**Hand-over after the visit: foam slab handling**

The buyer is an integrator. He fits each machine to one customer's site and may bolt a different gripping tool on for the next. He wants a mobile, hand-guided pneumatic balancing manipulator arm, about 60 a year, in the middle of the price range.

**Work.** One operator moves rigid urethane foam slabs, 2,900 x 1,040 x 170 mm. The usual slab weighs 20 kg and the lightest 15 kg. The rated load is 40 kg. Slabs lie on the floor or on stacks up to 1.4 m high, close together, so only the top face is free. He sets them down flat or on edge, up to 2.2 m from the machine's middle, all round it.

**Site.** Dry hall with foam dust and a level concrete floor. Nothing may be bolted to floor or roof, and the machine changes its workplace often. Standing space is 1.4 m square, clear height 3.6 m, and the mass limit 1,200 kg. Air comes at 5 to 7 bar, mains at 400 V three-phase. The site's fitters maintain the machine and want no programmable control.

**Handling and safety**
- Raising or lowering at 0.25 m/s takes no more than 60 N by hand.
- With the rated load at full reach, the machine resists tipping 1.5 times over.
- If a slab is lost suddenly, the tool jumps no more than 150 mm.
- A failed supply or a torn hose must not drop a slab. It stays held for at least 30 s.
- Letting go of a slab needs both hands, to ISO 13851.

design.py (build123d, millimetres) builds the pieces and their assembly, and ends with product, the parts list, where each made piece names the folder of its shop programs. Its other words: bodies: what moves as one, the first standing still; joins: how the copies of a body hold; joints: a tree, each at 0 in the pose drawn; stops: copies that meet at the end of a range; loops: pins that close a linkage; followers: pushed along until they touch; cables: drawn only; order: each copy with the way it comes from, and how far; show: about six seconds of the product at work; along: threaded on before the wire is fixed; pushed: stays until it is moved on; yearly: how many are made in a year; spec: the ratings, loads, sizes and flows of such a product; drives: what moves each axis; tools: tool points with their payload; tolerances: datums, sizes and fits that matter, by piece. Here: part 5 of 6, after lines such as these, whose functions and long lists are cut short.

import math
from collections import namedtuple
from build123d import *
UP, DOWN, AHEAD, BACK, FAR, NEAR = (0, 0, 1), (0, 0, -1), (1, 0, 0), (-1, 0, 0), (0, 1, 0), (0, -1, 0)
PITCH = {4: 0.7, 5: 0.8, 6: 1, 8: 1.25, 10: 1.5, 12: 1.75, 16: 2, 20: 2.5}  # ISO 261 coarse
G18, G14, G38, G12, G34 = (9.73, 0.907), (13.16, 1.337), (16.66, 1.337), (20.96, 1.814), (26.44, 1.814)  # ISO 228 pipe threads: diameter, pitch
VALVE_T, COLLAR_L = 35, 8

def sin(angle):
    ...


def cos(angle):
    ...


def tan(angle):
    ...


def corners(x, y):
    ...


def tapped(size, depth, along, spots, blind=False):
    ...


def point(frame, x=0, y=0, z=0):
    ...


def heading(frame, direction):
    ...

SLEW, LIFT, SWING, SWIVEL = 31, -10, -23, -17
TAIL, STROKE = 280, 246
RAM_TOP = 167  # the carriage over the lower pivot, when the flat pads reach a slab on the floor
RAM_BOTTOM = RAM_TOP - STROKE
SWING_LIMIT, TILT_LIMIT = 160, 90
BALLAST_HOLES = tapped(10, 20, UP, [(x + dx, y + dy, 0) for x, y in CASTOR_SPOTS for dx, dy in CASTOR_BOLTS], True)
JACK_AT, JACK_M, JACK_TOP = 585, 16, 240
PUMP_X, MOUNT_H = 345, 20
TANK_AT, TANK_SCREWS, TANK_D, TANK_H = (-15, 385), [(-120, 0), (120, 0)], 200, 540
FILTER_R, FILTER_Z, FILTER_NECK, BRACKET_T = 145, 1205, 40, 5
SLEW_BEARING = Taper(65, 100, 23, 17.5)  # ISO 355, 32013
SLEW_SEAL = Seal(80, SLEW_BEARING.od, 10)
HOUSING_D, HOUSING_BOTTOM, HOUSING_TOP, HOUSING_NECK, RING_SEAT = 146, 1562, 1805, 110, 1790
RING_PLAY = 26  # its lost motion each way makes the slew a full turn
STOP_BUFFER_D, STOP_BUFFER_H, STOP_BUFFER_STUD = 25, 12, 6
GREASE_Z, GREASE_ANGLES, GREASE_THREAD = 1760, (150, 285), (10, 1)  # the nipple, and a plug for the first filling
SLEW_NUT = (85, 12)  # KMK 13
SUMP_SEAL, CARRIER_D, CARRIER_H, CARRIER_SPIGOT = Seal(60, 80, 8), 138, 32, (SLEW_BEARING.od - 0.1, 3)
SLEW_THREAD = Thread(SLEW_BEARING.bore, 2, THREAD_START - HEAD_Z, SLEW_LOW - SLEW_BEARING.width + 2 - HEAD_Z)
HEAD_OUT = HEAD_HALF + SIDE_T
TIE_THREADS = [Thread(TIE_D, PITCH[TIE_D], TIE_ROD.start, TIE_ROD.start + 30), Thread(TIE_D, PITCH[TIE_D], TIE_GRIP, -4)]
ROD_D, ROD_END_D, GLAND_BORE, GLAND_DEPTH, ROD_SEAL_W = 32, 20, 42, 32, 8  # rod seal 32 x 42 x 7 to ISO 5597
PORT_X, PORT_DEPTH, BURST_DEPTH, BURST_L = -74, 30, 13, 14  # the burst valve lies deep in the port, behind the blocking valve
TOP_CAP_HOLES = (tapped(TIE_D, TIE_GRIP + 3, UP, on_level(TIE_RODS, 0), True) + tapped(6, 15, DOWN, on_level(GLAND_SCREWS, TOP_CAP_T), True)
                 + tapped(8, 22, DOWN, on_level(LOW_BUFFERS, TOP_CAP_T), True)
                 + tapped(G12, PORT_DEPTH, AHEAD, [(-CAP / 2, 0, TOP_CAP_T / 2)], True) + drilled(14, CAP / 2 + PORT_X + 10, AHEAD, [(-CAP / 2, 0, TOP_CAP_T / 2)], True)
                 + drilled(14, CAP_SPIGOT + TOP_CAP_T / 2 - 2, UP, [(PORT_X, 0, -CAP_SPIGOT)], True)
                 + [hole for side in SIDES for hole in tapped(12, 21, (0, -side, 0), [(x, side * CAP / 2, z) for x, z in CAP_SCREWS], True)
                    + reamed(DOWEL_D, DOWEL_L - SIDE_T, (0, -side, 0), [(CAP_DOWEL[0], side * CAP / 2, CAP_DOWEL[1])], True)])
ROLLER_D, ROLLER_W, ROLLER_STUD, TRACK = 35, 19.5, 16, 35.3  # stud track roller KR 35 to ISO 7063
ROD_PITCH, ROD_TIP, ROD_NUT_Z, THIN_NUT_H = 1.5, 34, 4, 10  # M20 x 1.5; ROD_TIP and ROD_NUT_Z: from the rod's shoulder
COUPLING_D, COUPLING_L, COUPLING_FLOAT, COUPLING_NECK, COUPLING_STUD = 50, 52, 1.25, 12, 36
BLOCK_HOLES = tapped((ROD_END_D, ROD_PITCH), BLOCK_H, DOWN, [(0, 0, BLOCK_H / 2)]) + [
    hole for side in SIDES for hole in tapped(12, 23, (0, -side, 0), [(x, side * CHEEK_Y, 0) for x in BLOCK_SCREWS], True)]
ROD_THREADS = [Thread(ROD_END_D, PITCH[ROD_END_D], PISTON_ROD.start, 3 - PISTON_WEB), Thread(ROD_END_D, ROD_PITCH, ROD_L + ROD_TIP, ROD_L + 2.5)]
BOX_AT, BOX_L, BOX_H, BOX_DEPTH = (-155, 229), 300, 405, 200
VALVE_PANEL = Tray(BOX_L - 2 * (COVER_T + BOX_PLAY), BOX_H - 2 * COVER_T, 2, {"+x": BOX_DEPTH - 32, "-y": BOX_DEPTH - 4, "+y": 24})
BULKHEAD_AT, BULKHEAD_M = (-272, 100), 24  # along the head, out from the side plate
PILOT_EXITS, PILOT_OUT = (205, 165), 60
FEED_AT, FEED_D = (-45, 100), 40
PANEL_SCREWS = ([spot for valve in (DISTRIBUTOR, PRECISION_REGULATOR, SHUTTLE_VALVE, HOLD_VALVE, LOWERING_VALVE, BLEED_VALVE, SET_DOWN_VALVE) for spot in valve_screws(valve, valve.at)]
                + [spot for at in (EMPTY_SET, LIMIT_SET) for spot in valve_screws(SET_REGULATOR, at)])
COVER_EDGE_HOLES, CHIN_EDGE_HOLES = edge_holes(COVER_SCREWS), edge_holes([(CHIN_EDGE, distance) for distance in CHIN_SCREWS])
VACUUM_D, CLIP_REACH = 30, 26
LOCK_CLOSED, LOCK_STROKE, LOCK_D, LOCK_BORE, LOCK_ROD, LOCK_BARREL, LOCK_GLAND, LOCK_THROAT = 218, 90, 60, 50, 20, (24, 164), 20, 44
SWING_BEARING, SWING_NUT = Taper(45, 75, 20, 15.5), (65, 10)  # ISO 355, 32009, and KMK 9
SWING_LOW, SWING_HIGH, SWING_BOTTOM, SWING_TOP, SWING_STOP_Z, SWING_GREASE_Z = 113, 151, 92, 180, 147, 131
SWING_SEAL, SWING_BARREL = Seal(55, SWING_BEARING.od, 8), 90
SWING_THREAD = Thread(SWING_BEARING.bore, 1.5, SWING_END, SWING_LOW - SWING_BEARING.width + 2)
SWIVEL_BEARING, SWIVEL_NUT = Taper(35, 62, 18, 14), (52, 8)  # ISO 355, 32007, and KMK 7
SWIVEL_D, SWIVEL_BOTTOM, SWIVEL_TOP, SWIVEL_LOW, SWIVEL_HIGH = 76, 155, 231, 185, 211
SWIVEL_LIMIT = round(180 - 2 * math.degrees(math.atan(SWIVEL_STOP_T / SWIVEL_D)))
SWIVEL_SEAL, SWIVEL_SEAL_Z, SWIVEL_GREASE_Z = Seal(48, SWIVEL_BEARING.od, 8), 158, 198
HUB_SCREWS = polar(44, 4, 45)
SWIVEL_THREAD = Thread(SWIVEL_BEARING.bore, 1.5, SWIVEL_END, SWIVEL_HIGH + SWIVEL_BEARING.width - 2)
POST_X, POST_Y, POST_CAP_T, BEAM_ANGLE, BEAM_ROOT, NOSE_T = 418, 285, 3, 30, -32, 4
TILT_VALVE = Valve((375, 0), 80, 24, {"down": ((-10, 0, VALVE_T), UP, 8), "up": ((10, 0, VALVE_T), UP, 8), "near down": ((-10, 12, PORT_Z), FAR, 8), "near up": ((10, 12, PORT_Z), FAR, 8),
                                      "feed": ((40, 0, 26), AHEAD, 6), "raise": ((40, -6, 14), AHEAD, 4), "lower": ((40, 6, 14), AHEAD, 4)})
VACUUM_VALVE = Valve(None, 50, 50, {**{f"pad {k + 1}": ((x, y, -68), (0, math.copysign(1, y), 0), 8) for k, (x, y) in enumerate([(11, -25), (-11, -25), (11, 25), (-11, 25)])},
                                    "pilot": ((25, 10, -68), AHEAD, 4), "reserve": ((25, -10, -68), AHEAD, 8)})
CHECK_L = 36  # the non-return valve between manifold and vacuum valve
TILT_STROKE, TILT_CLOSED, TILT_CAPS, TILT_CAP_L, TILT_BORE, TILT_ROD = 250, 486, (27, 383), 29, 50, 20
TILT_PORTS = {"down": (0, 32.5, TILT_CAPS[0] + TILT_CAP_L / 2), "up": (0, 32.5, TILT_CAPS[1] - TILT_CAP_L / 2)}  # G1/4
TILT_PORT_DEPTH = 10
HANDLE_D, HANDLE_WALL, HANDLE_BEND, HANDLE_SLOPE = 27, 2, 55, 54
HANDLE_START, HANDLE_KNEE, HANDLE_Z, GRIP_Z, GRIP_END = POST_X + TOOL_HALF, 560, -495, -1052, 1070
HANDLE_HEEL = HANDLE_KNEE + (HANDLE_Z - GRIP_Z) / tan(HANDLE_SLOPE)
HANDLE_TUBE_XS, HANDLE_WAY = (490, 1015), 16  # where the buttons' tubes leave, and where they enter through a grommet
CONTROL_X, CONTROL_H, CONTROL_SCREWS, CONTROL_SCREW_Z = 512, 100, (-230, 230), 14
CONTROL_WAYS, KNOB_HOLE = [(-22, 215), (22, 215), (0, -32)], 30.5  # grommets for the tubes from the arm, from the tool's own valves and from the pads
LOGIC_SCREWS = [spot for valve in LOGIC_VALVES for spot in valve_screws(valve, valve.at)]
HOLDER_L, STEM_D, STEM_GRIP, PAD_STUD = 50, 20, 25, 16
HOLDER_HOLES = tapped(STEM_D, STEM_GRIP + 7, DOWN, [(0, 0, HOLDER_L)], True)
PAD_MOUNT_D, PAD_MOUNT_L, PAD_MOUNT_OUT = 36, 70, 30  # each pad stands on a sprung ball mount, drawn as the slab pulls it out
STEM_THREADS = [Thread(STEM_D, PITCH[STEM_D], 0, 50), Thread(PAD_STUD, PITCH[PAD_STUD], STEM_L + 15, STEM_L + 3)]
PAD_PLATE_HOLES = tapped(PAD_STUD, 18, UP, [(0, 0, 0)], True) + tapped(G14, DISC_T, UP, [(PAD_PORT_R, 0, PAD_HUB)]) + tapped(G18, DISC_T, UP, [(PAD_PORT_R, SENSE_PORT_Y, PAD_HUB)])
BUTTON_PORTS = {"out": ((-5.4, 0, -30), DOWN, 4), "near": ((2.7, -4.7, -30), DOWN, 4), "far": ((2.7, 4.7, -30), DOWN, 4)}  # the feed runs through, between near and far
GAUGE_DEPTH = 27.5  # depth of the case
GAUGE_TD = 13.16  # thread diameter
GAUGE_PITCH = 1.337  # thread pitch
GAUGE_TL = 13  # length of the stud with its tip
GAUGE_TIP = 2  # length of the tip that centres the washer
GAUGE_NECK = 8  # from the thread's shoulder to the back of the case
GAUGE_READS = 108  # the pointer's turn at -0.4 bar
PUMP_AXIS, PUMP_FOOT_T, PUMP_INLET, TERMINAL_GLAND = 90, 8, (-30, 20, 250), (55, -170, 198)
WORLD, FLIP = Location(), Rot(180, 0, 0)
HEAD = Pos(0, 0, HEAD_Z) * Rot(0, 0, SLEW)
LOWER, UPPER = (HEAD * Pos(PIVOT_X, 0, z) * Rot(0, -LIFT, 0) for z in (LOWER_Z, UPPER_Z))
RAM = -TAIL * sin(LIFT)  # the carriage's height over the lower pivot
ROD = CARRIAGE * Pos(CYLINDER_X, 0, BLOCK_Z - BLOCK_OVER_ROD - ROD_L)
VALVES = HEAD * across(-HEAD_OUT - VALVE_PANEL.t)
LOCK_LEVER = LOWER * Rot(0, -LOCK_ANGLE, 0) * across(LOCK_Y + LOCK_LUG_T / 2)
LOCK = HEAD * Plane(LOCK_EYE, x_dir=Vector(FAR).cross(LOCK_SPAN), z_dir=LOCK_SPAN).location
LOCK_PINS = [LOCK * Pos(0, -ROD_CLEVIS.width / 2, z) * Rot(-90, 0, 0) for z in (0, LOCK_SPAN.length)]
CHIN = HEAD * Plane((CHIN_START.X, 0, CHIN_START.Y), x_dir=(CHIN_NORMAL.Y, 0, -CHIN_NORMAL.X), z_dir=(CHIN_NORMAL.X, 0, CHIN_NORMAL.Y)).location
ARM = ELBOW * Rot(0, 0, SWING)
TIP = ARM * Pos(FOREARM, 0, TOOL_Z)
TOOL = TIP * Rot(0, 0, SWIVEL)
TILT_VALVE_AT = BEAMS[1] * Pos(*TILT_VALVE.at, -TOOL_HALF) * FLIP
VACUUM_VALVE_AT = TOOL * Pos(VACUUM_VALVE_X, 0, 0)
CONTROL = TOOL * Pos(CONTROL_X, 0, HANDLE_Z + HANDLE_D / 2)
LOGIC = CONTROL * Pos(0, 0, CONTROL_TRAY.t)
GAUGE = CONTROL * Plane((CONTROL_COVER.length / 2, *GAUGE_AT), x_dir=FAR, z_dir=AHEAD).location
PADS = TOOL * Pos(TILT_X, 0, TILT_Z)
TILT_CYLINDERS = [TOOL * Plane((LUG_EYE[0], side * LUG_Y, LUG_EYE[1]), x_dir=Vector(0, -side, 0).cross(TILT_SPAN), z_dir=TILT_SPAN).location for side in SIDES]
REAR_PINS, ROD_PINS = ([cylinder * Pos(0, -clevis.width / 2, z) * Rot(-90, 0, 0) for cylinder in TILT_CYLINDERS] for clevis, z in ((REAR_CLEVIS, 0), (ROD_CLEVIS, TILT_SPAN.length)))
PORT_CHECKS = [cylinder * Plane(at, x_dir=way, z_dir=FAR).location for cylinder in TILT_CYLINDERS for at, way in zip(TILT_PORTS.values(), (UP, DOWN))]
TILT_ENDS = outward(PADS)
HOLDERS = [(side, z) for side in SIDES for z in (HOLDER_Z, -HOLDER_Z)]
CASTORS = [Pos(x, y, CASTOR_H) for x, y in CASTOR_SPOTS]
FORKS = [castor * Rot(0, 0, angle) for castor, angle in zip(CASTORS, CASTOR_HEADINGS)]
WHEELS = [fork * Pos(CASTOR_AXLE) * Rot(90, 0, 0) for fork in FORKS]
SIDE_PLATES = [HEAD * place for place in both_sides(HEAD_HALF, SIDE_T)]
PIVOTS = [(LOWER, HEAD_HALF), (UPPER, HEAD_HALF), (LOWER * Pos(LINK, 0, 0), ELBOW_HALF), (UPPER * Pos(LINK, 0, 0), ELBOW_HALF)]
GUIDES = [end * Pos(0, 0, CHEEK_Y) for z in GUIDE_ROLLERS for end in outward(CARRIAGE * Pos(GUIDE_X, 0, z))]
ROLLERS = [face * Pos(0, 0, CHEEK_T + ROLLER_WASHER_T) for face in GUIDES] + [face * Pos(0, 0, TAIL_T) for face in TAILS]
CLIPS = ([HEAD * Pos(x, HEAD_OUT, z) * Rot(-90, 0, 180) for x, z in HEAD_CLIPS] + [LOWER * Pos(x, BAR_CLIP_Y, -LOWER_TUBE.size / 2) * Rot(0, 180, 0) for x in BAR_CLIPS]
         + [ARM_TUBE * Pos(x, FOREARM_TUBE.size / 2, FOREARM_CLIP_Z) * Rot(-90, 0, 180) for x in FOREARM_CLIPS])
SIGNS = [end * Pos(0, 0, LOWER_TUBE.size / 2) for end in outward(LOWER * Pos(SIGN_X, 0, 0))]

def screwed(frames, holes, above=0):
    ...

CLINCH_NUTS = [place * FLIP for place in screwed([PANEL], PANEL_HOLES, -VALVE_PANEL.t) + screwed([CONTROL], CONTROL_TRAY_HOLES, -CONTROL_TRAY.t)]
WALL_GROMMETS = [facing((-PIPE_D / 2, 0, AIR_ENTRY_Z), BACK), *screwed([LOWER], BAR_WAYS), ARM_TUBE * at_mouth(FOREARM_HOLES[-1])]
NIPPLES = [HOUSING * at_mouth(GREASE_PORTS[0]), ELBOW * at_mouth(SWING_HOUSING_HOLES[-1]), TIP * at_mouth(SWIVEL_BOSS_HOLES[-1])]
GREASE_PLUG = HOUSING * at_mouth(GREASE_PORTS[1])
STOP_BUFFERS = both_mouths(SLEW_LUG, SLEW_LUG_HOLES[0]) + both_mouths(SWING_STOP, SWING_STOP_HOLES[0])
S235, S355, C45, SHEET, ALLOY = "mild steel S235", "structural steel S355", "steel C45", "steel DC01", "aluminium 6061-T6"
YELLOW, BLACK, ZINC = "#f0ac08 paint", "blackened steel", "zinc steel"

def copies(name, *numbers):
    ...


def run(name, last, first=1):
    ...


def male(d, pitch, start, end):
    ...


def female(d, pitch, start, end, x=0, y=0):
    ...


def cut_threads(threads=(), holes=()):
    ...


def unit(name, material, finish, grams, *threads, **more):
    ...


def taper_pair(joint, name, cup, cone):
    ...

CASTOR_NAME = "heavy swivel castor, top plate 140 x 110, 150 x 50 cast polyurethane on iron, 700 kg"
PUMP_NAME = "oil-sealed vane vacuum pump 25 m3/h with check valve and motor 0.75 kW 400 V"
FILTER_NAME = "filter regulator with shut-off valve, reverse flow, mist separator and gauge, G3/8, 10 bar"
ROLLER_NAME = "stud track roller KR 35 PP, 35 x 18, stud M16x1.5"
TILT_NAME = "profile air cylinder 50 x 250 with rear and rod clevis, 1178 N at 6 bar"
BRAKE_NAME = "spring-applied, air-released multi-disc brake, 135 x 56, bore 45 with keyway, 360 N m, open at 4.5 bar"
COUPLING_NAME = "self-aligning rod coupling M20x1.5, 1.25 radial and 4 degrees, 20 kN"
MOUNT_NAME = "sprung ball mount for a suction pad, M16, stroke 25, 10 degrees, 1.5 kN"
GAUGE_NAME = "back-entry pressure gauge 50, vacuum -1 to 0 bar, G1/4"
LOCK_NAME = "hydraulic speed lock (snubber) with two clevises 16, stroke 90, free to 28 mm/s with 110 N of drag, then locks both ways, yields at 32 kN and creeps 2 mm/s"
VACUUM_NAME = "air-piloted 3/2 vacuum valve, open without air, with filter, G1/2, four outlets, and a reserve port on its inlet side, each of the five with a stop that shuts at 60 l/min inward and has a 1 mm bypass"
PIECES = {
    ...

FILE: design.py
    **taper_pair("Swing", "32009, 45 x 75 x 20", 110, 230),
    **taper_pair("Swivel", "32007, 35 x 62 x 18", 75, 150),
    "Slew nut": unit("self-locking bearing nut KMK 13, M65x2", "steel", BLACK, 210, female(SLEW_BEARING.bore, 2, 0, SLEW_NUT[1])),
    "Swing nut": unit("self-locking bearing nut KMK 9, M45x1.5", "steel", BLACK, 125, female(SWING_BEARING.bore, 1.5, 0, SWING_NUT[1])),
    "Swivel nut": unit("self-locking bearing nut KMK 7, M35x1.5", "steel", BLACK, 65, female(SWIVEL_BEARING.bore, 1.5, 0, SWIVEL_NUT[1])),
    **{f"{name} seal": unit("rotary shaft seal {} x {} x {}, type A, nbr".format(*size), "rubber NBR", "black rubber", grams)
       for name, size, grams in (("Slew", SLEW_SEAL, 62.2), ("Sump", SUMP_SEAL, 39), ("Swing", SWING_SEAL, 36), ("Swivel", SWIVEL_SEAL, 22))},
    "Grease cap": unit("pressed steel grease cap for a 75 bore", "steel", ZINC, 65),
    "Grease plug": unit("screw plug DIN 908, M10x1", "steel", ZINC, 7.3, male(*GREASE_THREAD, 0, -8)),
    "Test plug": unit("screw plug DIN 908, G1/8, with sealing ring", "steel", ZINC, 7.1, male(*G18, 0, -8)),
    "Brake case": unit(BRAKE_NAME, "steel", BLACK, 4700),
    "Brake hub": unit(BRAKE_NAME, "steel", BLACK, 590),
    "Brake key": unit("parallel key DIN 6885 A, 14 x 9 x 45", "steel C45", "ground steel", 41.5),
    "Brake circlip": unit("shaft circlip DIN 471 45 x 1.75, groove 42.5 x 1.85", "spring steel", BLACK, 7.2, flexible=True),
    "Wave washer": unit("wave spring washer 88 x 108 x 1.5, four waves, 6.7 high free, 1600 N at 5", "spring steel", BLACK, 37),
    "Swivel wave washer": unit("wave spring washer 49 x 72 x 1, four waves, 5 high free, 1600 N at 4", "spring steel", BLACK, 17),
    "Speed lock body": unit(LOCK_NAME, "steel", "black paint", 1850),
    "Speed lock rod": unit(LOCK_NAME, "chromed steel C45", "chrome", 900),
    "Rod coupling case": unit(COUPLING_NAME, "steel", ZINC, 410, female(ROD_END_D, ROD_PITCH, 0, 25)),
    "Rod coupling stud": unit(COUPLING_NAME, "steel", ZINC, 245, male(ROD_END_D, ROD_PITCH, COUPLING_L + COUPLING_NECK + COUPLING_STUD, COUPLING_L + COUPLING_NECK)),
    "Pad mount body": unit(MOUNT_NAME, "aluminium", "anodised aluminium", 150, female(PAD_STUD, PITCH[PAD_STUD], 0, 18)),
    "Pad mount plunger": unit(MOUNT_NAME, "steel", ZINC, 190, male(PAD_STUD, PITCH[PAD_STUD], PAD_MOUNT_L + PAD_MOUNT_OUT + 15, PAD_MOUNT_L + PAD_MOUNT_OUT)),
    "Rod seal": unit("low-friction rod seal 32 x 42 x 7", "rubber NBR", "green rubber", 4),
    "Piston seal": unit("low-friction piston lip seal 200 x 185 x 9.5", "rubber NBR", "black rubber", 45),
    "Wear band": unit("split wear band 200 x 197 x 9.8", "PTFE", "beige plastic", 25, flexible=True),
    "Grease nipple": unit("grease nipple DIN 71412 A, M10x1", "steel", ZINC, 6, male(10, 1, 0, -6)),
    "Roller stud": unit(ROLLER_NAME, "bearing steel 100Cr6", "ground steel", 90, male(ROLLER_STUD, 1.5, -14, -32.5)),
    "Roller ring": unit(ROLLER_NAME, "bearing steel 100Cr6", "ground steel", 80),
    "Tilt bush": unit("flanged plain bush 20 x 23 x 21.5, flange 30, plastic", "filled pa6 with solid lubricant", "dark grey plastic", 3.79),
    "Clevis pin": unit("clevis pin 16 x 38 with head and clip groove, quenched and tempered", "steel 42CrMo4", BLACK, 65),
    "Rear clevis pin": unit("clevis pin 12 x 65 with head and clip groove", "steel", ZINC, 63),
    "Stop buffer": unit("polyurethane buffer 25 x 12 on a steel plate, 90 Shore A, 8 kN at 5 mm, stud M6 x 6", "TPU", "black rubber", 14, male(6, 1, 0, -STOP_BUFFER_STUD)),
    "Lift buffer": unit("polyurethane buffer 30 x 30, 90 Shore A, 5 kN at 8 mm, stud M8 x 20", "TPU", "black rubber", 40, male(8, 1.25, 0, -20)),
    "Pump mount": unit("rubber buffer mount 30 x 20, two studs M8 x 18", "rubber NR", "black rubber", 45, male(8, 1.25, 0, -18), male(8, 1.25, MOUNT_H, MOUNT_H + 18)),
    "Jack": unit("levelling foot M16 x 205, base 80, 800 kg", "steel", ZINC, 700, male(JACK_M, 2, 35, JACK_TOP)),
    "Castor plate": unit(CASTOR_NAME, "steel", ZINC, 900),
    "Castor fork": unit(CASTOR_NAME, "steel", ZINC, 1100),
    "Castor hub": unit(CASTOR_NAME, "cast iron", "grey paint", 1600),
    "Castor tyre": unit(CASTOR_NAME, "TPU", "#c01820 plastic", 430),
    "Pump motor": unit(PUMP_NAME, "aluminium", "silver paint", 10000),
    "Pump body": unit(PUMP_NAME, "aluminium", "light grey paint", 15000, female(*G34, PUMP_INLET[2], PUMP_INLET[2] - 14, *PUMP_INLET[:2])),
    "Pump oil filter": unit(PUMP_NAME, "steel", "black paint", 300),
    "Vacuum reservoir": unit("vacuum reservoir 15 l", "steel", "dark grey paint", 6500, female(*G14, TANK_H, TANK_H - 12)),
    "Vacuum regulator": unit("in-line vacuum regulator G3/4 to hose 22, -0.2 to -0.9 bar, 40 m3/h", "aluminium", "anodised aluminium", 420, male(*G34, 0, -12)),
    "Vacuum alarm": unit("vacuum alarm with its own switch, battery, horn and lamp, G1/4", "PC", "red plastic", 260, male(*G14, 0, -10)),
    "Gauge stem": unit(GAUGE_NAME, "brass", "brass", 32, male(GAUGE_TD, GAUGE_PITCH, 0, GAUGE_TIP - GAUGE_TL)),
    "Gauge case": unit(GAUGE_NAME, S235, "black paint", 59),
    "Gauge dial": unit(GAUGE_NAME, "aluminium", "white paint", 2.4),
    "Gauge pointer": unit(GAUGE_NAME, "aluminium", "black paint", 0.23),
    "Gauge union": unit("push-in union, G1/4 female with sealing ring, to tube 4", "brass", "nickel", 24, female(*G14, 0, -13)),
    "Motor starter": unit("enclosed motor-protective circuit breaker with overload and short-circuit trips and earth terminal, 400 V, 1.6 to 2.5 A", "PC", "light grey plastic", 600),
    "Filter regulator body": unit(FILTER_NAME, "aluminium", "light grey paint", 520, male(FILTER_NECK, 1.5, 0, 14)),
    "Filter regulator knob": unit(FILTER_NAME, "ABS", "black plastic", 40),
    "Filter nut": unit("hex lock nut M40x1.5, 46 across flats, 5 high", "PA6", "black plastic", 5, female(FILTER_NECK, 1.5, 0, 5)),
    "Air distributor": unit("push-in distributor block, 10 in, five outlets", "aluminium", "anodised aluminium", 160),
    "Precision regulator": unit("air-piloted precision regulator, high relief, G1/2, 0.1 to 8 bar, push-in 10 and 16", "aluminium", "light grey paint", 720),
    "Blocking valve": unit("air-piloted banjo blocking valve 2/2, G1/2, shut without air, with a bleed screw, swaged to hose 19", "brass", "nickel", 340, male(*G12, 0, -12)),
    "Burst valve": unit("hose-burst valve cartridge G1/2, shuts at 1000 l/min outward", "brass", "brass", 26, male(*G12, 0, -BURST_L)),
    "Sense elbow": unit("push-in elbow G1/8 with sealing ring, to tube 4", "brass", "nickel", 16, male(*G18, 0, -7)),
    "Hold valve": unit("air-piloted 3/2 valve, vents below 4.5 bar of pilot, twin outlets", "aluminium", "anodised aluminium", 130),
    "Lowering valve": unit("air-piloted 5/2 valve G1/2, spring return, any port as inlet, push-in 16, twin outlets 6 and 4", "aluminium", "anodised aluminium", 480),
    "Bleed valve": unit("adjustable relief valve with inlet throttle and silencer, 1 to 3 bar, 110 l/min", "aluminium", "anodised aluminium", 110),
    "Jack valve": unit("roller-lever valve 3/2, normally open, switches at 10 degrees, 80 degrees of travel, push-in 4", "aluminium", "black paint", 140),
    "Jack gate": unit("air-piloted shut-off and dump valve 3/2, G3/8, normally shut, push-in 10, with a pilot tapping on its inlet", "aluminium", "anodised aluminium", 240),
    "Check valve": unit("non-return valve for vacuum, G1/2 male and female, opens at 0.01 bar", "brass", "brass", 110, male(*G12, 0, 9), female(*G12, -CHECK_L, 11 - CHECK_L)),
    "Tool reserve": unit("vacuum reservoir 3 l with a foot, push-in 8", "aluminium", YELLOW, 1100),
    "Warning valve": unit("vacuum-actuated 3/2 valve with air whistle, open until -0.3 bar, with a gauge port", "aluminium", "anodised aluminium", 180),
    "Port check valve": unit("pilot-operated check valve with exhaust throttle, banjo G1/4, push-in 8, pilot and tapping 4", "aluminium", "black plastic", 55, male(*G14, 0, -8)),
    "Shuttle valve": unit("shuttle valve, push-in 4", "aluminium", "anodised aluminium", 60),
    "Set regulator": unit("precision set regulator with gauge, 0.1 to 4 bar", "aluminium", "light grey paint", 190),
    "Tool distributor": unit("push-in distributor block, 8 in, three outlets", "aluminium", "anodised aluminium", 120),
    "Run distributor": unit("push-in distributor block, three ports 4", "aluminium", "anodised aluminium", 120),
    "Set-down valve": unit("adjustable pressure sequence valve 3/2, piloted by its own inlet, which it passes once that has been below the setting for 1 s", "aluminium", "anodised aluminium", 170),
    "Vacuum switch": unit("bank of four vacuum-actuated 3/2 valves in series, each on at -0.3 and off at -0.1 bar, with a gauge port and a through feed", "aluminium", "anodised aluminium", 330),
    "Grip memory": unit("air-piloted 5/2 impulse valve with detent, pilots from 1 bar", "aluminium", "anodised aluminium", 150),
    "Two-hand block": unit("pneumatic two-hand control block, ISO 13851 type IIIA", "aluminium", "anodised aluminium", 150),
    "Trim regulator": unit("precision panel regulator with reverse flow, 0.1 to 4 bar, M30x1.5", "aluminium", "black plastic", 140, male(30, 1.5, 0, 9)),
    "Trim nut": unit("hex lock nut M30x1.5, 34 across flats, 4 high", "PA6", "black plastic", 2, female(30, 1.5, 0, 4)),
    "Tilt valve": unit("air-piloted 5/3 valve, sprung to an exhaust centre, with twin outlets", "aluminium", "anodised aluminium", 180),
    "Vacuum valve": unit(VACUUM_NAME, "aluminium", "black paint", 350, male(*G12, -CHECK_L, 9 - CHECK_L)),
    "Vacuum filter bowl": unit(VACUUM_NAME, "aluminium", "anodised aluminium", 90),
    "Push button": unit("push-button valve 3/2, normally shut, with a through feed, 22 mm", "PA6", "light grey plastic", 40, male(22, 1, 0, -16)),
    "Stop button": unit("latching mushroom stop valve 3/2, normally open, with a through feed, 22 mm", "PA6", "red plastic", 55, male(22, 1, 0, -16)),
    "Button nut": unit("hex lock nut M22x1, 26 across flats, 2.5 high", "brass", "nickel", 4, female(22, 1, 0, 2.5)),
    "Bulkhead union": unit("bulkhead union M24x1.5, push-in 16 to hose 19", "brass", "nickel", 210, male(BULKHEAD_M, 1.5, 0, 16)),
    "Bulkhead nut": unit("hex lock nut M24x1.5, 30 across flats, 4 high", "brass", "nickel", 11, female(BULKHEAD_M, 1.5, 0, 4)),
    "Silencer": unit("flat sintered silencer G1/2", "brass", "brass", 35, male(*G12, 0, -10)),
    "Hose tail": unit("hose tail G1/2 with sealing ring and crimp ferrule, to hose 22", "brass", "nickel", 120, male(*G12, 0, -9)),
    "Manifold plug": unit("screw plug G3/8 with sealing ring", "brass", "nickel", 25, male(*G38, 0, -9)),
    "Pad elbow": unit("push-in elbow G1/4 with sealing ring, to tube 8", "brass", "nickel", 25, male(*G14, 0, -7)),
    "Tilt cylinder caps": unit(TILT_NAME, "aluminium", "black paint", 1150, *cut_threads(holes=tapped(G14, TILT_PORT_DEPTH, NEAR, TILT_PORTS.values()))),
    "Tilt cylinder barrel": unit(TILT_NAME, "aluminium", "anodised aluminium", 400),
    "Tilt cylinder rod": unit(TILT_NAME, "chromed steel C45", "chrome", 1300),
    "Hose clip": unit("rubber-lined P-clip 30 x 15", "steel", ZINC, 22),
    "Arm sign": unit("self-adhesive aluminium sign 300 x 40: Keep out from under the arm", "aluminium", "white paint", 16),
    "Box grommet": unit("rubber grommet for a 25 mm hole, 25 x 19, 2 mm panel", "rubber", "black rubber", 2),
    "Rail grommet": unit("rubber grommet for a 25 mm hole, 25 x 19, 3 mm panel", "rubber", "black rubber", 2),
    "Forearm grommet": unit("rubber grommet for a 25 mm hole, 25 x 19, 4 mm panel", "rubber", "black rubber", 3),
    "Wall grommet": unit("rubber grommet for a 25 mm hole, 25 x 19, 6 mm panel", "rubber", "black rubber", 3),
    "Handle grommet": unit("soft grommet, bore 12, for a 16 hole in a round tube's 2 mm wall", "rubber", "black rubber", 0.8),
    "Cable tie": unit("nylon tie 200 long and 4.8 wide, drawn round a 35 square tube", "PA66", "white nylon", 1.3),
    "Grip plug": unit("ribbed tube plug, round 27", "LDPE", "#f0ac08 plastic", 4),
    "Upright plug": unit("ribbed tube plug, 35 x 35", "LDPE", "#f0ac08 plastic", 7),
    "Foam slab": unit("rigid urethane foam slab 2900 x 1040 x 170", "rigid polyurethane", "#ece8b8 plastic", 20000, prop=True),
}
for name, threads in {"Tie rod": cut_threads(TIE_THREADS), "Top cap": cut_threads(holes=TOP_CAP_HOLES), "Pad stem": cut_threads(STEM_THREADS),
                      "Slew spindle": cut_threads([SLEW_THREAD]), "Swing spindle": cut_threads([SWING_THREAD]), "Swivel spindle": cut_threads([SWIVEL_THREAD]),
                      "Holder boss": cut_threads(holes=HOLDER_HOLES), "Pad plate": cut_threads(holes=PAD_PLATE_HOLES),
                      "Piston rod": cut_threads(ROD_THREADS), "Rod block": cut_threads(holes=BLOCK_HOLES)}.items():
    PIECES[name]["threads"] = threads

# ------------------------------------------------------------------ what moves as one


def pivot_ends(k):
    return 2 * k - 1, 2 * k


def pinned(k):
    """What stays with the side plates or cheeks at pivot k."""
    ends, kind, own = pivot_ends(k), "Head" if k < 3 else "Elbow", (k - 1) % 2 + 1
    return [f"{kind} pin-{own}", f"{kind} sleeve-{own}", *copies(f"{kind} pin washer", *pivot_ends(own)), *copies("Pivot inner ring", *ends), *copies("Pivot collar", *ends), *copies("Pin bolt", *ends)]


def one(*names):
    return [f"{name}-1" for name in names]


def each(count, *names):
    return [copy for name in names for copy in run(name, count)]


def numbered(k, *names):
    return [f"{name}-{k}" for name in names]


LOGIC_NAMES = ("Tool distributor", "Run distributor", "Warning valve", "Vacuum switch", "Grip memory", "Two-hand block")
BOX_NAMES = ("Air distributor", "Precision regulator", "Hold valve", "Shuttle valve", "Lowering valve", "Bleed valve", "Set-down valve")
BOX_VALVE_SCREWS = run("Valve screw", len(PANEL_SCREWS))
TOOL_VALVE_SCREWS = run("Valve screw", len(PANEL_SCREWS + LOGIC_SCREWS) + 2, len(PANEL_SCREWS) + 1)  # the last two hold the tilt valve
GAUGE_NAMES = ("Gauge stem", "Gauge case", "Gauge dial", "Gauge pointer")
BODIES = {
    "base": one("Deck plate"),
    "stop ring": one("Slew stop ring"),
    "head": (one("Slew spindle", "Slew flange", "Slew nut", "Slew stop lug", "Brake hub", "Brake key", "Brake circlip", "Head floor", "Near side plate", "Far side plate", "Head cover", "Chin cover", "Valve panel",
                 *BOX_NAMES, "Side rib", "Lock foot", "Bulkhead union", "Bulkhead nut", "Valve cover", "Valve lid", "Top cap", "Barrel", "Bottom cap", "Cap O-ring", "Rod seal",
                 "Rod gland", "Blocking valve", "Burst valve", "Silencer", "Hose clip", "Clip screw")
             + each(2, "Slew bearing cone", "Stop buffer", "Set regulator", "Box grommet", "Lift buffer")
             + run("Side dowel", 6) + each(4, "Head bolt", "Clinch nut", "Head spacer", "Guide rail", "Box screw", "Tie rod", "Tie rod washer", "Tie rod nut", "Gland screw")
             + run("Side screw", 10) + run("Spacer screw", 8) + each(16, "Rail screw", "Cover screw") + BOX_VALVE_SCREWS + pinned(1) + pinned(2)),
    "carriage": (one("Piston rod", "Piston", "Piston seal", "Wear band", "Rod O-ring", "Rod nut", "Rod coupling case", "Rod coupling stud", "Rod block", "Buffer bar")
                 + each(2, "Coupling nut", "Carriage cheek") + copies("Lift buffer", 3, 4) + each(4, "Block screw", "Bar screw", "Roller stud", "Roller ring", "Roller washer", "Roller nut")),
    "lower bar": (one("Lower bar", "Bar doubler", "Lock lever", "Head boss", "Elbow boss") + run("Tail plate", 2) + run("Arm sign", 2) + copies("Wall grommet", 2, 3) + copies("Pivot outer ring", 1, 2, 5, 6) + run("Hose clip", 4, 2) + run("Clip screw", 4, 2)
                  + [copy for k in (5, 6) for copy in numbered(k, "Roller stud", "Roller ring", "Roller nut")]),
    "lock body": one("Speed lock body") + numbered(3, "Clevis pin", "Clevis clip"),
    "lock rod": one("Speed lock rod") + numbered(4, "Clevis pin", "Clevis clip"),
    "upper bar": one("Upper bar") + numbered(2, "Head boss", "Elbow boss") + copies("Pivot outer ring", 3, 4, 7, 8),
    "elbow": (one("Elbow web", "Elbow top", "Swing housing", "Swing stop", "Swing seal", "Grease cap", "Drag pin", "Wave washer", "Drag ring") + ["Grease nipple-2"] + copies("Stop buffer", 3, 4)
              + each(2, "Elbow cheek", "Swing bearing cup") + run("Swing housing screw", 4) + pinned(3) + pinned(4)),
    "forearm": (one("Swing spindle", "Swing nut", "Forearm pad", "Forearm tube", "Forearm cap", "Swivel boss", "Swivel cap", "Swivel stop", "Swivel seal", "Stop peg")
                + ["Wall grommet-4", "Grease nipple-3"] + each(2, "Swing bearing cone", "Swivel bearing cup", "Forearm grommet") + run("Forearm screw", 4) + run("Hose clip", 6, 5) + run("Clip screw", 6, 5)),

    "tool": (one("Swivel spindle", "Swivel nut", "Tool flange", "Tool hub", "Near beam", "Far beam", "Nose plate", "Cross beam", "Cross bar", "Stop button", "Control tray", "Control cover", *LOGIC_NAMES,
                 "Trim regulator", "Trim nut", *GAUGE_NAMES[:3], "Gauge union", "Manifold", "Hose tail", "Manifold plug", "Vacuum valve", "Vacuum filter bowl", "Tilt valve",
                 "Swivel collar", "Swivel drag pin", "Swivel wave washer", "Swivel drag ring", "Check valve", "Reserve bar", "Tool reserve")
             + each(2, "Swivel bearing cone", "Post", "Post cap", "Tilt block", "Cylinder lug", "Handle", "Handle brace", "Grip plug", "Handle grommet", "Button plate", "Manifold screw", "Test plug", "Tilt pin", "Tilt pin screw", "Reserve screw")
             + run("Push button", 5) + run("Button nut", 6) + run("Logic nut", 12) + each(4, "Tool screw", "Rivet nut") + run("Box grommet", 5, 3)
             + run("Clinch nut", 8, 5) + run("Box screw", 8, 5) + TOOL_VALVE_SCREWS),
    # vacuum alone holds the slab on the pads
    "pad frame": (one("Frame tube", "Foam slab") + each(2, "Upright", "Pivot plate", "Crank", "Tilt bearing", "Tilt bush") + each(8, "Tilt bearing bolt", "Holder nut", "Holder bolt")
                  + each(4, "Upright plug", "Holder sleeve", "Holder boss", "Pad stem", "Stem nut", "Pad mount body", "Pad mount plunger", "Pad plate", "Pad lip", "Pad elbow", "Sense elbow", "Cable tie")),
    **{f"tilt barrel {k}": numbered(k, "Tilt cylinder caps", "Tilt cylinder barrel", "Rear clevis pin", "Rear clevis clip") + run("Port check valve", 2 * k, 2 * k - 1) for k in (1, 2)},
    **{f"tilt rod {k}": numbered(k, "Tilt cylinder rod", "Clevis pin", "Clevis clip") for k in (1, 2)},
    "pointer": one("Gauge pointer"),
    **{f"castor {k}": numbered(k, "Castor fork") for k in (1, 2, 3, 4)},
    **{f"wheel {k}": numbered(k, "Castor hub", "Castor tyre") for k in (1, 2, 3, 4)},
}


def joined(how, piece, others):
    return [[piece, other, how] for other in others]


def paired(how, count, a, b):
    return [[f"{a}-{k}", f"{b}-{k}", how] for k in range(1, count + 1)]


# The welds are MAG seams, made before the bearing seats near them are finished, and before paint.
# Roller nuts, pin bolts, set screws, stop buffers and the burst valve go in with threadlocker, which is not listed as a join
JOINS = [
    *joined("weld", "Deck plate-1", run("Deck rail", 4) + one("Ballast")),
    *[[f"Deck rail-{k}", f"Deck rail-{k % 4 + 1}", "weld"] for k in (1, 2, 3, 4)],
    *[[f"Jack ear-{k}", f"Deck rail-{rail}", "weld"] for k in (1, 2, 3, 4) for rail in (k, (k + 2) % 4 + 1)],
    *joined("weld", "Push handle-1", run("Handle foot", 2)),
    *joined("weld", "Column pipe-1", one("Column foot", "Column flange", "Regulator bracket") + run("Column rib", 4)),
    *joined("weld", "Column foot-1", run("Column rib", 4)),
    ["Slew housing-1", "Housing flange-1", "weld"], ["Slew flange-1", "Slew spindle-1", "press"], *joined("weld", "Slew flange-1", one("Slew spindle", "Slew stop lug")),
    *joined("press", "Slew housing-1", each(2, "Slew bearing cup", "Ring pin") + one("Slew seal")),
    *joined("press", "Near side plate-1", run("Side dowel", 3)), *joined("press", "Far side plate-1", run("Side dowel", 6, 4)),
    ["Seal carrier-1", "Sump seal-1", "press"], ["Head floor-1", "Lock foot-1", "weld"], ["Near side plate-1", "Side rib-1", "weld"], ["Valve cover-1", "Valve lid-1", "weld"],
    *joined("press", "Valve panel-1", run("Clinch nut", 4)), *joined("press", "Control tray-1", run("Clinch nut", 8, 5)),
    *joined("crimp", "Cross beam-1", run("Rivet nut", 2)), *joined("crimp", "Far beam-1", run("Rivet nut", 4, 3)),  # setting folds a collar behind the wall, which is not drawn
    *joined("weld", "Lower bar-1", one("Bar doubler", "Head boss", "Elbow boss")), *joined("weld", "Upper bar-1", numbered(2, "Head boss", "Elbow boss")),
    *joined("weld", "Head boss-1", run("Tail plate", 2) + one("Lock lever")),
    *[[boss, ring, "press"] for k, boss in enumerate(each(2, "Head boss", "Elbow boss"), 1) for ring in copies("Pivot outer ring", *pivot_ends(k))],
    *joined("weld", "Elbow web-1", run("Elbow cheek", 2)), *joined("weld", "Elbow top-1", run("Elbow cheek", 2) + one("Elbow web")),
    ["Swing housing-1", "Swing stop-1", "weld"], ["Forearm pad-1", "Stop peg-1", "weld"], ["Swivel boss-1", "Swivel stop-1", "weld"],
    *joined("press", "Swing housing-1", run("Swing bearing cup", 2) + one("Swing seal", "Grease cap")), ["Swing stop-1", "Drag pin-1", "press"],
    *joined("weld", "Forearm tube-1", one("Forearm pad", "Forearm cap", "Swivel boss")),
    *joined("press", "Swivel boss-1", run("Swivel bearing cup", 2) + one("Swivel seal", "Swivel cap")),
    *joined("weld", "Swivel spindle-1", one("Tool flange", "Swivel collar")), ["Swivel collar-1", "Swivel drag pin-1", "press"],
    *[[beam, other, "weld"] for k, beam in enumerate(one("Near beam", "Far beam"), 1) for other in one("Tool hub", "Nose plate") + [f"Post-{k}"]],
    *[join for other in ("Post cap", "Tilt block", "Cylinder lug", "Handle", "Handle brace") for join in paired("weld", 2, "Post", other)],
    *paired("weld", 2, "Handle", "Handle brace"), *joined("weld", "Cross beam-1", run("Post", 2)), *joined("weld", "Reserve bar-1", run("Post", 2)),
    *joined("weld", "Cross bar-1", each(2, "Handle", "Button plate")), *joined("weld", "Control tray-1", run("Handle", 2)),
    *paired("press", 2, "Handle", "Grip plug"),
    *joined("weld", "Frame tube-1", each(2, "Upright", "Crank")), *paired("weld", 2, "Upright", "Pivot plate"),
    *paired("press", 2, "Tilt bearing", "Tilt bush"), *[[f"Upright-{(k + 1) // 2}", f"Upright plug-{k}", "press"] for k in (1, 2, 3, 4)],
    *[[f"Holder sleeve-{(k + 1) // 2}", f"Holder nut-{k}", "weld"] for k in range(1, 9)],
    *paired("weld", 4, "Holder sleeve", "Holder boss"), *paired("glue", 4, "Pad plate", "Pad lip"), *joined("glue", "Lower bar-1", run("Arm sign", 2)),
    *[[f"Upright-{(k + 1) // 2}", f"Cable tie-{k}", "tie"] for k in (1, 2, 3, 4)],
    # within bought units, as their makers join them: the tyres are cast onto their hubs, and the knob clicks on
    *paired("glue", 4, "Castor hub", "Castor tyre"), ["Filter regulator body-1", "Filter regulator knob-1", "press"],
]


def joint(name, kind, on, moves, frame, axis, limits=None, **more):
    return {"name": name, "type": kind, "on": on, "moves": moves, "at": point(frame), "axis": heading(frame, axis), **({"range": [round(v, 2) for v in limits]} if limits else {}), **more}


def ram_for(lift):
    return round(RAM + TAIL * sin(lift), 2)


RAM_RANGE = (round(RAM - RAM_TOP, 2), round(RAM - RAM_BOTTOM, 2))
SWING_RANGE, SWIVEL_RANGE = (-SWING_LIMIT - SWING, SWING_LIMIT - SWING), (-SWIVEL_LIMIT - SWIVEL, SWIVEL_LIMIT - SWIVEL)
JOINTS = [
    joint("slew", "hinge", "base", "head", HEAD, UP, (-180, 180), holds_by=one("Brake case", "Brake hub")),
    joint("stop ring", "hinge", "base", "stop ring", Pos(0, 0, RING_SEAT), UP, (-RING_PLAY, RING_PLAY)),
    joint("lift", "hinge", "head", "lower bar", LOWER, NEAR),  # from 16 degrees above level to 37 below: the ram sets it through the tail
    joint("upper pivot", "hinge", "head", "upper bar", UPPER, NEAR),
    joint("elbow pivot", "hinge", "lower bar", "elbow", PIVOTS[2][0], NEAR),
    joint("ram", "slide", "head", "carriage", ROD, DOWN, RAM_RANGE),
    joint("lock clevis", "hinge", "head", "lock body", LOCK, FAR),
    joint("lock stroke", "slide", "lock body", "lock rod", LOCK * Pos(0, 0, LOCK_BARREL[1]), UP),
    joint("swing", "hinge", "elbow", "forearm", ARM * Pos(0, 0, SWING_HIGH), UP, SWING_RANGE, holds_by=one("Drag ring", "Swing spindle"),
          after={"slew": 172, "ram": ram_for(-18), "swivel": 103 - SWIVEL}),  # with the slab on, it folds fully only with the slab along it
    joint("swivel", "hinge", "forearm", "tool", TIP * Pos(0, 0, SWIVEL_LOW), UP, SWIVEL_RANGE, holds_by=one("Swivel drag ring", "Swivel boss")),
    joint("tilt", "hinge", "tool", "pad frame", PADS, NEAR, (0, TILT_LIMIT)),
    *[joint(f"tilt clevis {k}", "hinge", "tool", f"tilt barrel {k}", cylinder, FAR) for k, cylinder in enumerate(TILT_CYLINDERS, 1)],
    *[joint(f"tilt stroke {k}", "slide", f"tilt barrel {k}", f"tilt rod {k}", cylinder * Pos(0, 0, TILT_CAPS[1]), UP) for k, cylinder in enumerate(TILT_CYLINDERS, 1)],
    joint("gauge", "hinge", "tool", "pointer", GAUGE * Pos(0, 0, GAUGE_NECK + GAUGE_DEPTH), DOWN, (GAUGE_READS - 270, GAUGE_READS)),
    *[joint(f"castor {k}", "hinge", "base", f"castor {k}", castor, UP) for k, castor in enumerate(CASTORS, 1)],
    *[joint(f"wheel {k}", "hinge", f"castor {k}", f"wheel {k}", wheel, UP) for k, wheel in enumerate(WHEELS, 1)],
]

# ------------------------------------------------------------------ order of assembly


def put(names, frame=WORLD, direction=UP, travel=60):
    return {"put": [names] if isinstance(names, str) else names, "from": heading(frame, direction), "travel": travel}


def group(name, first, *steps):
    return {"group": name, "steps": [{"put": [first] if isinstance(first, str) else first}, *steps]}


def one_by_one(names, frames, direction=UP, travel=60):
    return [put(name, frame, direction, travel) for name, frame in zip(names, frames)]


def singly(names, frame=WORLD, direction=UP, travel=60):
    return [put(name, frame, direction, travel) for name in names]


def from_both_sides(names, frame, travel=60):
    """The first half comes from the near side, the rest from the far side."""
    return [put(names[:len(names) // 2], frame, NEAR, travel), put(names[len(names) // 2:], frame, FAR, travel)]


def ring_pair(joint_name, k):
    return numbered(k, f"{joint_name} bearing cup", f"{joint_name} bearing cone")


def fit_pivot(k):
    near, far = pivot_ends(k)
    return [put(numbered(near, "Pivot outer ring", "Pivot inner ring"), HEAD, NEAR, 25), put(pinned(k)[1], HEAD, FAR, 220),
            put(numbered(far, "Pivot outer ring", "Pivot inner ring"), HEAD, FAR, 25)]


def pin_pivot(k):
    pin, _, *washers = pinned(k)[:4]
    return [put(pin, HEAD, NEAR, 260), *from_both_sides(copies("Pivot collar", *pivot_ends(k)), HEAD, 20),
            *from_both_sides(washers, HEAD, 20), *from_both_sides(copies("Pin bolt", *pivot_ends(k)), HEAD, 30)]


def fit_rollers(*numbers):
    return [step for k in numbers for step in (put(numbered(k, "Roller stud", "Roller ring"), ROLLERS[k - 1], UP, 40), put(f"Roller nut-{k}", ROLLERS[k - 1], DOWN, 22))]


def castor_bolt(k):
    """It comes up beside the fork, and then in under its hole."""
    fork = FORKS[k // 4]
    aside = math.copysign(25, point(fork.inverse(), *BALLAST_HOLES[k].at)[1])
    return {"put": [f"Castor bolt-{k + 1}"], "path": [[0, 0, -36], heading(fork, (0, aside, 0)), [0, 0, -190]]}


def railed_side(k, name, first):
    inward = (FAR, NEAR)[k]
    return group(name, first, put(run("Guide rail", 2 * k + 2, 2 * k + 1), HEAD, inward), put(run("Rail screw", 8 * k + 8, 8 * k + 1), HEAD, inward))


ORDER = [
    group("deck", "Deck plate-1", put("Ballast-1", direction=DOWN), *[put(rail, direction=DOWN) for rail in run("Deck rail", 4)], put(run("Jack ear", 4), direction=DOWN)),
    {"put": ["@deck"]},
    *[put(numbered(k, "Castor plate", "Castor fork", "Castor hub", "Castor tyre"), direction=DOWN, travel=30) for k in (1, 2, 3, 4)],
    *[castor_bolt(k) for k in range(16)],
    *[step for k in (1, 2, 3, 4) for step in (group(f"jack {k}", f"Jack-{k}", put(f"Jack nut-{k}", travel=90)), put(f"@jack {k}", direction=DOWN, travel=80))],
    put(run("Rail grommet", 8), direction=DOWN, travel=15), put(run("Jack valve", 4) + one("Jack gate")), put(run("Jack valve screw", 10)),
    group("push handle", "Push handle-1", put(run("Handle foot", 2), direction=DOWN)), put("@push handle"), put(run("Handle foot bolt", 4), travel=30),
    group("column", "Column foot-1", put("Column pipe-1"), *[put(f"Column rib-{k + 1}", Rot(0, 0, 45 + 90 * k), AHEAD) for k in range(4)], put("Column flange-1"), put("Regulator bracket-1", direction=BACK)),
    put("@column"), put(run("Foot washer", 8)), put(run("Foot bolt", 8)),
    group("slew housing", "Slew housing-1", put("Housing flange-1", direction=DOWN, travel=100)),
    group("slew spindle", "Slew spindle-1", put("Slew flange-1", travel=70), put("Slew stop lug-1", HEAD, AHEAD)),
    group("seal carrier", "Seal carrier-1", put("Sump seal-1", travel=30)),
    group("slew unit", "@slew housing", put(run("Ring pin", 2)), put("Grease nipple-1", NIPPLES[0]), put("Grease plug-1", GREASE_PLUG), put(ring_pair("Slew", 1)), put("Slew seal-1"), put("Slew stop ring-1"),
          put("@slew spindle", travel=350), put(ring_pair("Slew", 2), direction=DOWN, travel=130), put("Slew nut-1", direction=DOWN, travel=110), *one_by_one(run("Stop buffer", 2), STOP_BUFFERS, travel=15),
          put("@seal carrier", direction=DOWN, travel=110), put("Brake key-1", HEAD, AHEAD, 20), put(one("Brake case", "Brake hub"), direction=DOWN, travel=90),
          put(run("Brake screw", 6), direction=DOWN, travel=110), put("Brake circlip-1", direction=DOWN, travel=15)),
    put("@slew unit", travel=180), *singly(run("Column bolt", 4), travel=40),
    group("head floor", "Head floor-1", put("Lock foot-1")), put("@head floor"), *singly(run("Head bolt", 4), direction=DOWN, travel=40),
    put(one("Speed lock body", "Speed lock rod")), put("Clevis pin-3", LOCK_PINS[0], DOWN, 45), put("Clevis clip-3", LOCK_PINS[0], BACK, 25),
    group("piston", "Piston-1", put("Piston seal-1", travel=20), put("Wear band-1", direction=DOWN, travel=20), put("Rod O-ring-1"), put("Piston rod-1"), put("Rod nut-1", direction=DOWN)),
    group("carriage", "Rod block-1", put("Carriage cheek-1", HEAD, NEAR), put("Buffer bar-1", HEAD, FAR), put("Carriage cheek-2", HEAD, FAR),
          *from_both_sides(run("Block screw", 4), HEAD), *from_both_sides(run("Bar screw", 4), HEAD),
          *one_by_one(run("Roller washer", 4), GUIDES, travel=10), *fit_rollers(1, 2, 3, 4), put(copies("Lift buffer", 3, 4))),
    group("lift cylinder", "Top cap-1", put("Rod seal-1"), put("Rod gland-1"), put(run("Gland screw", 4)), put(copies("Lift buffer", 1, 2)), put("Cap O-ring-1", direction=DOWN),
          put("@piston", direction=DOWN, travel=350), put("Barrel-1", direction=DOWN, travel=310), put(run("Tie rod", 4), direction=DOWN), put("Bottom cap-1", direction=DOWN, travel=80),
          put(run("Tie rod washer", 4), direction=DOWN), put(run("Tie rod nut", 4), direction=DOWN), put("Silencer-1", direction=DOWN), *singly(one("Burst valve", "Blocking valve"), HEAD, BACK),
          put("Coupling nut-1"), put(one("Rod coupling case", "Rod coupling stud")), put("Coupling nut-2"), put("@carriage", travel=140)),
    railed_side(1, "far side", "Far side plate-1"), put("@far side", HEAD, FAR), put(run("Side dowel", 5, 4), HEAD, FAR), put(run("Side screw", 8, 6), HEAD, FAR),
    put("@lift cylinder", HEAD, NEAR, 260), put("Side dowel-6", HEAD, FAR), put(run("Side screw", 10, 9), HEAD, FAR),
    put(run("Head spacer", 4), HEAD, NEAR, 240), put(run("Spacer screw", 8, 5), HEAD, FAR),
    group("ribbed plate", "Near side plate-1", put("Side rib-1", HEAD, NEAR)),
    railed_side(0, "near side", "@ribbed plate"), put("@near side", HEAD, NEAR), put(run("Side dowel", 3), HEAD, NEAR), put(run("Side screw", 5), HEAD, NEAR), put(run("Spacer screw", 4), HEAD, NEAR),
    group("lower weldment", "Lower bar-1", put("Bar doubler-1", LOWER, DOWN), put("Head boss-1", LOWER, BACK), put("Elbow boss-1", LOWER, AHEAD), put("Lock lever-1", LOCK_LEVER, BACK),
          *from_both_sides(run("Tail plate", 2), HEAD, 70)),
    group("lower bar", "@lower weldment", *fit_pivot(1), *fit_pivot(3), *fit_rollers(5, 6)), put("@lower bar", HEAD, AHEAD, 400), *pin_pivot(1),
    {"put": ["Clevis pin-4"], "path": [heading(HEAD, (0, -42, 0)), [0, 0, 330]]}, put("Clevis clip-4", LOCK_PINS[1], BACK, 25),
    group("upper weldment", "Upper bar-1", put("Head boss-2", UPPER, BACK), put("Elbow boss-2", UPPER, AHEAD)),
    group("upper bar", "@upper weldment", *fit_pivot(2), *fit_pivot(4)), put("@upper bar", HEAD, AHEAD, 120), *pin_pivot(2),
    group("elbow weldment", "Elbow web-1", *from_both_sides(run("Elbow cheek", 2), HEAD), put("Elbow top-1")),
    group("swing housing", "Swing housing-1", put("Swing stop-1")),
    group("swing unit", "@swing housing", put(ring_pair("Swing", 1)), *singly(one("Swing seal", "Drag pin", "Wave washer", "Drag ring")), put("Swing spindle-1", travel=115),
          put(ring_pair("Swing", 2), direction=DOWN), *singly(one("Swing nut", "Grease cap"), direction=DOWN), put("Grease nipple-2", NIPPLES[1]), *one_by_one(copies("Stop buffer", 3, 4), STOP_BUFFERS[2:], travel=15)),
    group("elbow", "@elbow weldment", put("@swing unit"), put(run("Swing housing screw", 4), travel=110)),
    put("@elbow", HEAD, AHEAD, 120), *pin_pivot(3), *pin_pivot(4),
    group("forearm weldment", "Forearm tube-1", put("Forearm pad-1", direction=DOWN), put("Forearm cap-1", ARM, BACK), put("Swivel boss-1", ARM, AHEAD),
          put("Stop peg-1", direction=DOWN), put("Swivel stop-1", ARM, FAR)),
    group("swivel spindle", "Swivel spindle-1", put("Tool flange-1", direction=DOWN), put("Swivel collar-1", travel=110)),
    group("swivel drag", "@swivel spindle", *singly(one("Swivel drag pin", "Swivel wave washer", "Swivel drag ring"), travel=110)),
    group("forearm", "@forearm weldment", put("Forearm grommet-1", ARM, BACK, 20), put(ring_pair("Swivel", 1)), put(ring_pair("Swivel", 2), direction=DOWN), put("Swivel seal-1", direction=DOWN),
          put("@swivel drag", direction=DOWN, travel=115), *singly(one("Swivel nut", "Swivel cap")), put("Forearm grommet-2", travel=20), put("Grease nipple-3", NIPPLES[2])),
    put("@forearm"), put(run("Forearm screw", 4), travel=30),
    group("control tray", "Control tray-1", *one_by_one(run("Clinch nut", 8, 5), CLINCH_NUTS[4:], travel=10)),
    group("tool weldment", "Cross beam-1", *from_both_sides(run("Post", 2), TOOL), put(run("Post cap", 2)), put(run("Tilt block", 2), direction=DOWN), put(run("Cylinder lug", 2), TOOL, BACK), put("Reserve bar-1", TOOL, BACK),
          put("Near beam-1", TOOL, BACK), put("Far beam-1", TOOL, BACK), put("Nose plate-1", TOOL, BACK), put("Tool hub-1"), put("@handlebar", TOOL, AHEAD), put("@control tray")),
    group("tool", "@tool weldment", put(run("Rivet nut", 2), travel=15), put(run("Rivet nut", 4, 3), direction=DOWN, travel=15)),
    put("@tool", direction=DOWN, travel=30), *[{"put": [f"Tool screw-{k}"], "path": [[0, 0, 28], heading(TOOL, (3 * x, 3 * y, 0))]} for k, (x, y) in enumerate(HUB_SCREWS, 1)],
    group("pad frame", "Frame tube-1", put(run("Crank", 2), TOOL, BACK), *from_both_sides(run("Upright", 2), TOOL), put(run("Pivot plate", 2), TOOL, AHEAD)),
    put("@pad frame", TOOL, BACK, 150), *from_both_sides(run("Tilt pin", 2), TOOL), put(run("Tilt pin screw", 2), direction=DOWN, travel=20),
    *[step for k, end in enumerate(TILT_ENDS, 1) for step in (group(f"tilt bearing {k}", f"Tilt bearing-{k}", put(f"Tilt bush-{k}", end, DOWN, 30)), put(f"@tilt bearing {k}", end))],
    *from_both_sides(run("Tilt bearing bolt", 8), TOOL),
    *[put(numbered(k, "Tilt cylinder caps", "Tilt cylinder barrel", "Tilt cylinder rod"), TOOL, BACK, 120) for k in (1, 2)],
    *one_by_one(run("Port check valve", 4), PORT_CHECKS, travel=15), put("Tool reserve-1", TOOL, BACK, 150), put(run("Reserve screw", 2), TOOL, BACK, 15),
    *one_by_one(each(2, "Rear clevis pin", "Clevis pin"), REAR_PINS + ROD_PINS, DOWN, 70), *one_by_one(each(2, "Rear clevis clip", "Clevis clip"), REAR_PINS + ROD_PINS, BACK, 25),
    *[step for k, (side, z) in enumerate(HOLDERS, 1) for step in (
        group(f"holder {k}", f"Holder sleeve-{k}", put(f"Holder boss-{k}", TOOL, BACK), put(run("Holder nut", 2 * k, 2 * k - 1), TOOL, (0, side, 0))),
        put(f"@holder {k}", direction=UP if z > 0 else DOWN, travel=170),
        put(f"Upright plug-{k}", direction=UP if z > 0 else DOWN, travel=20),
        group(f"pad {k}", f"Pad plate-{k}", put(f"Pad lip-{k}", TOOL, BACK), put(numbered(k, "Pad elbow", "Sense elbow"), TOOL, AHEAD), put(numbered(k, "Pad mount body", "Pad mount plunger"), TOOL, AHEAD),
              put(f"Pad stem-{k}", TOOL, AHEAD), put(f"Stem nut-{k}", TOOL, AHEAD)),
        put(f"@pad {k}", TOOL, BACK))],
    *from_both_sides(run("Holder bolt", 8), TOOL, 15), {"put": run("Cable tie", 4), "in_place": "tied"},
    group("manifold", "Manifold-1", put("Hose tail-1"), put("Manifold plug-1", TOOL, BACK), put(run("Test plug", 2), TOOL, NEAR),
          put("Check valve-1", direction=DOWN), put(one("Vacuum valve", "Vacuum filter bowl"), direction=DOWN)),
    put("@manifold", travel=220), put(run("Manifold screw", 2), travel=70), put("Tilt valve-1", direction=DOWN, travel=30), put(TOOL_VALVE_SCREWS[-2:], direction=DOWN, travel=50),
    put(run("Grip plug", 2), TOOL, AHEAD), put(run("Handle grommet", 2), direction=DOWN, travel=20), put(run("Push button", 5) + one("Stop button")), put(run("Button nut", 6), direction=DOWN),
    put(run("Box grommet", 5, 3), travel=15), put(one(*LOGIC_NAMES)), put(TOOL_VALVE_SCREWS[:-2]), put(run("Logic nut", 12), direction=DOWN, travel=20),
    group("control cover", "Control cover-1", put("Trim regulator-1", direction=DOWN, travel=110), put("Trim nut-1"), put(one(*GAUGE_NAMES), GAUGE, UP, 20), put("Gauge union-1", GAUGE, DOWN, 15)),
    put("@control cover", travel=110),
    put(copies("Box screw", 5, 6), TOOL, AHEAD, 12), put(copies("Box screw", 7, 8), TOOL, BACK, 12),
    group("valve panel", "Valve panel-1", *one_by_one(run("Clinch nut", 4), CLINCH_NUTS, travel=10), put(run("Box grommet", 2), HEAD, AHEAD, 15),
          put("Bulkhead union-1", direction=DOWN), put("Bulkhead nut-1", travel=30)), put("@valve panel", HEAD, NEAR),
    put(one(*BOX_NAMES) + run("Set regulator", 2), HEAD, NEAR, 30), put(BOX_VALVE_SCREWS, HEAD, NEAR, 50),
    group("valve cover", "Valve cover-1", put("Valve lid-1")), put("@valve cover", HEAD, NEAR, 210),
    put(copies("Box screw", 1, 2), travel=12), put(copies("Box screw", 3, 4), HEAD, AHEAD, 12),
    *one_by_one(run("Wall grommet", 4), WALL_GROMMETS, travel=25),
    *one_by_one(run("Hose clip", 6), CLIPS, travel=20), *one_by_one(run("Clip screw", 6), CLIPS, travel=15), *one_by_one(run("Arm sign", 2), SIGNS, travel=15),
    put("Head cover-1", HEAD, (-0.3, 0, 1), 120), put("Chin cover-1", CHIN, UP, 20),
    *one_by_one(run("Cover screw", 16), screwed(SIDE_PLATES, COVER_EDGE_HOLES + CHIN_EDGE_HOLES), travel=12),
    put(one("Filter regulator body", "Filter regulator knob"), direction=DOWN, travel=90), put("Filter nut-1", travel=80),
    put(run("Pump mount", 4)), put(one("Pump motor", "Pump body", "Pump oil filter")), {"put": one("Pump nut"), "path": [[0, 0, 12], [-45, 0, 0], [0, 0, 250]]}, *singly(run("Pump nut", 4, 2), travel=12),
    *singly(one("Vacuum regulator", "Vacuum reservoir", "Motor starter")), {"put": one("Vacuum alarm"), "path": [[0, 0, 15], [0, 100, 0]]},
    *singly(run("Deck bolt", 4) + one("Earth washer", "Earth lug", "Earth screw"), travel=25),
    put("Foam slab-1", TOOL, BACK),
]
ORDER.insert(0, group("handlebar", "Cross bar-1", *from_both_sides(run("Handle", 2), TOOL), put(run("Handle brace", 2), TOOL, BACK), put(run("Button plate", 2), TOOL, BACK)))

# ------------------------------------------------------------------ hoses, tubes and leads


def via(body, frame, *spots):
    """Points on a body: (x, y, z), or (x, y, z, direction) where a clip, hole or fitting sets the way."""
    return [(body, Vector(point(frame, *spot[:3])), Vector(heading(frame, spot[3])) if spot[3:] else None) for spot in spots]


def out_of(body, frame, port):
    at, direction, _ = port
    return via(body, frame, *[(*(Vector(at) + Vector(direction) * reach), direction) for reach in (0.5, COLLAR_L + 1)])


def reverse(stretch):
    return [(body, at, way and -way) for body, at, way in stretch[::-1]]


def into(body, frame, port):
    return reverse(out_of(body, frame, port))


def steered(spots):
    """A free point lies along the circle through it and its two neighbours."""
    for k, (body, at, way) in enumerate(spots):
        if way is None:
            before, after = at - spots[k - 1][1], spots[k + 1][1] - at
            way = before / before.length ** 2 + after / after.length ** 2
        yield body, at, way.normalized()


def cable(d, finish, *stretches):
    spots = steered([spot for stretch in stretches for spot in stretch])
    return {"d": d, "finish": finish, "through": [[body, [round(v, 2) for v in at], [round(v, 4) for v in way]] for body, at, way in spots]}


def bundle(middle, places):
    """Tubes that run side by side without twisting; places: across and along the tool, where they start."""
    side, last, tubes = Vector(heading(TOOL, FAR)), None, [[] for _ in places]
    for body, at, way in steered(middle):
        last = last or way
        side = (side - (way + last) * (side.dot(way) / (1 + way.dot(last)))).normalized()
        last = way
        for tube, (a, b) in zip(tubes, places):
            tube.append((body, at + side * a + way.cross(side) * b, way))
    return tubes


def round_a_feed(d, count):
    """The places of a tube so thick, and of so many 4 mm tubes that lie against it."""
    r = d / 2 + 2.2
    pitch = 2 * math.degrees(math.asin(2.15 / r))
    return [(-2, 0)] + [(r * cos(angle) - 2, r * sin(angle)) for k in range(count) for angle in [pitch * (k - (count - 1) / 2)]]


def in_box(*spots):
    return via("head", VALVES, *spots)


def in_control(*spots):
    return via("tool", CONTROL, *spots)


def on_tool(*spots):
    return via("tool", TOOL, *spots)


def box_port(valve, name, at=None):
    return "head", VALVES * Pos(*(at or valve.at)), valve.ports[name]


def logic_port(valve, name):
    return "tool", LOGIC * Pos(*valve.at), valve.ports[name]


def button_port(button, name):
    return "tool", button, BUTTON_PORTS[name]


def tilt_port(name):
    return "tool", TILT_VALVE_AT, TILT_VALVE.ports[name]


def vacuum_port(name):
    return "tool", VACUUM_VALVE_AT, VACUUM_VALVE.ports[name]


def line(start, *stretches, end, finish=None):
    """A tube from one push-in port to another."""
    return cable(start[2][2], finish or BLUE_TUBE, out_of(*start), *stretches, into(*end))


def clipped(body, *numbers):
    return [spot for k in numbers for spot in via(body, CLIPS[k], (0, CLIP_REACH, VACUUM_D / 2 + 1.5, BACK))]


def through_feed(x, y):
    """From the valve box into the head, at this place in the feed hole."""
    return in_box((FEED_AT[0] + x, FEED_AT[1] + y, -7, DOWN))


def through_exit(k, x=0, y=0):
    """Into the valve box, at this place in one of its grommets."""
    return via("head", HEAD, (BOX_AT[0] + VALVE_PANEL.length / 2, -HEAD_OUT - PILOT_OUT + x, PILOT_EXITS[k] + y, BACK))


def down_the_post(way, x, y, low, high):
    """From a grommet of the control tray, under it, and up the inside of the far post."""
    across_tray, along_tray = CONTROL_WAYS[way]
    return in_control((across_tray, along_tray, 8, DOWN), (across_tray, along_tray, -6, DOWN)) + on_tool(
        ((CONTROL_X + across_tray + x) / 2, (along_tray + y) / 2, low), (x, y, -470, UP), (x, y, high, UP))


def up_the_handle(side):
    """From the control tray down the inside of a handle, and out through the grip's grommet."""
    y, (leaves, enters) = side * POST_Y, HANDLE_TUBE_XS
    corner = HANDLE_BEND * tan(HANDLE_SLOPE / 2)
    slope, (run_x, run_z) = (cos(HANDLE_SLOPE), 0, -sin(HANDLE_SLOPE)), (corner * cos(HANDLE_SLOPE), corner * sin(HANDLE_SLOPE))
    return bundle(on_tool((leaves, y, HANDLE_Z + HANDLE_D / 2, (1, 0, -3)), (leaves + 24, y, HANDLE_Z - 3, AHEAD), (HANDLE_KNEE - corner, y, HANDLE_Z, AHEAD), (HANDLE_KNEE + run_x, y, HANDLE_Z - run_z, slope),
                          (HANDLE_HEEL - run_x, y, GRIP_Z + run_z, slope), (HANDLE_HEEL + corner, y, GRIP_Z + 3, AHEAD), (enters, y, GRIP_Z - HANDLE_D / 2 + 1, (1, 0, -3))), corners(2.1, 2.1))
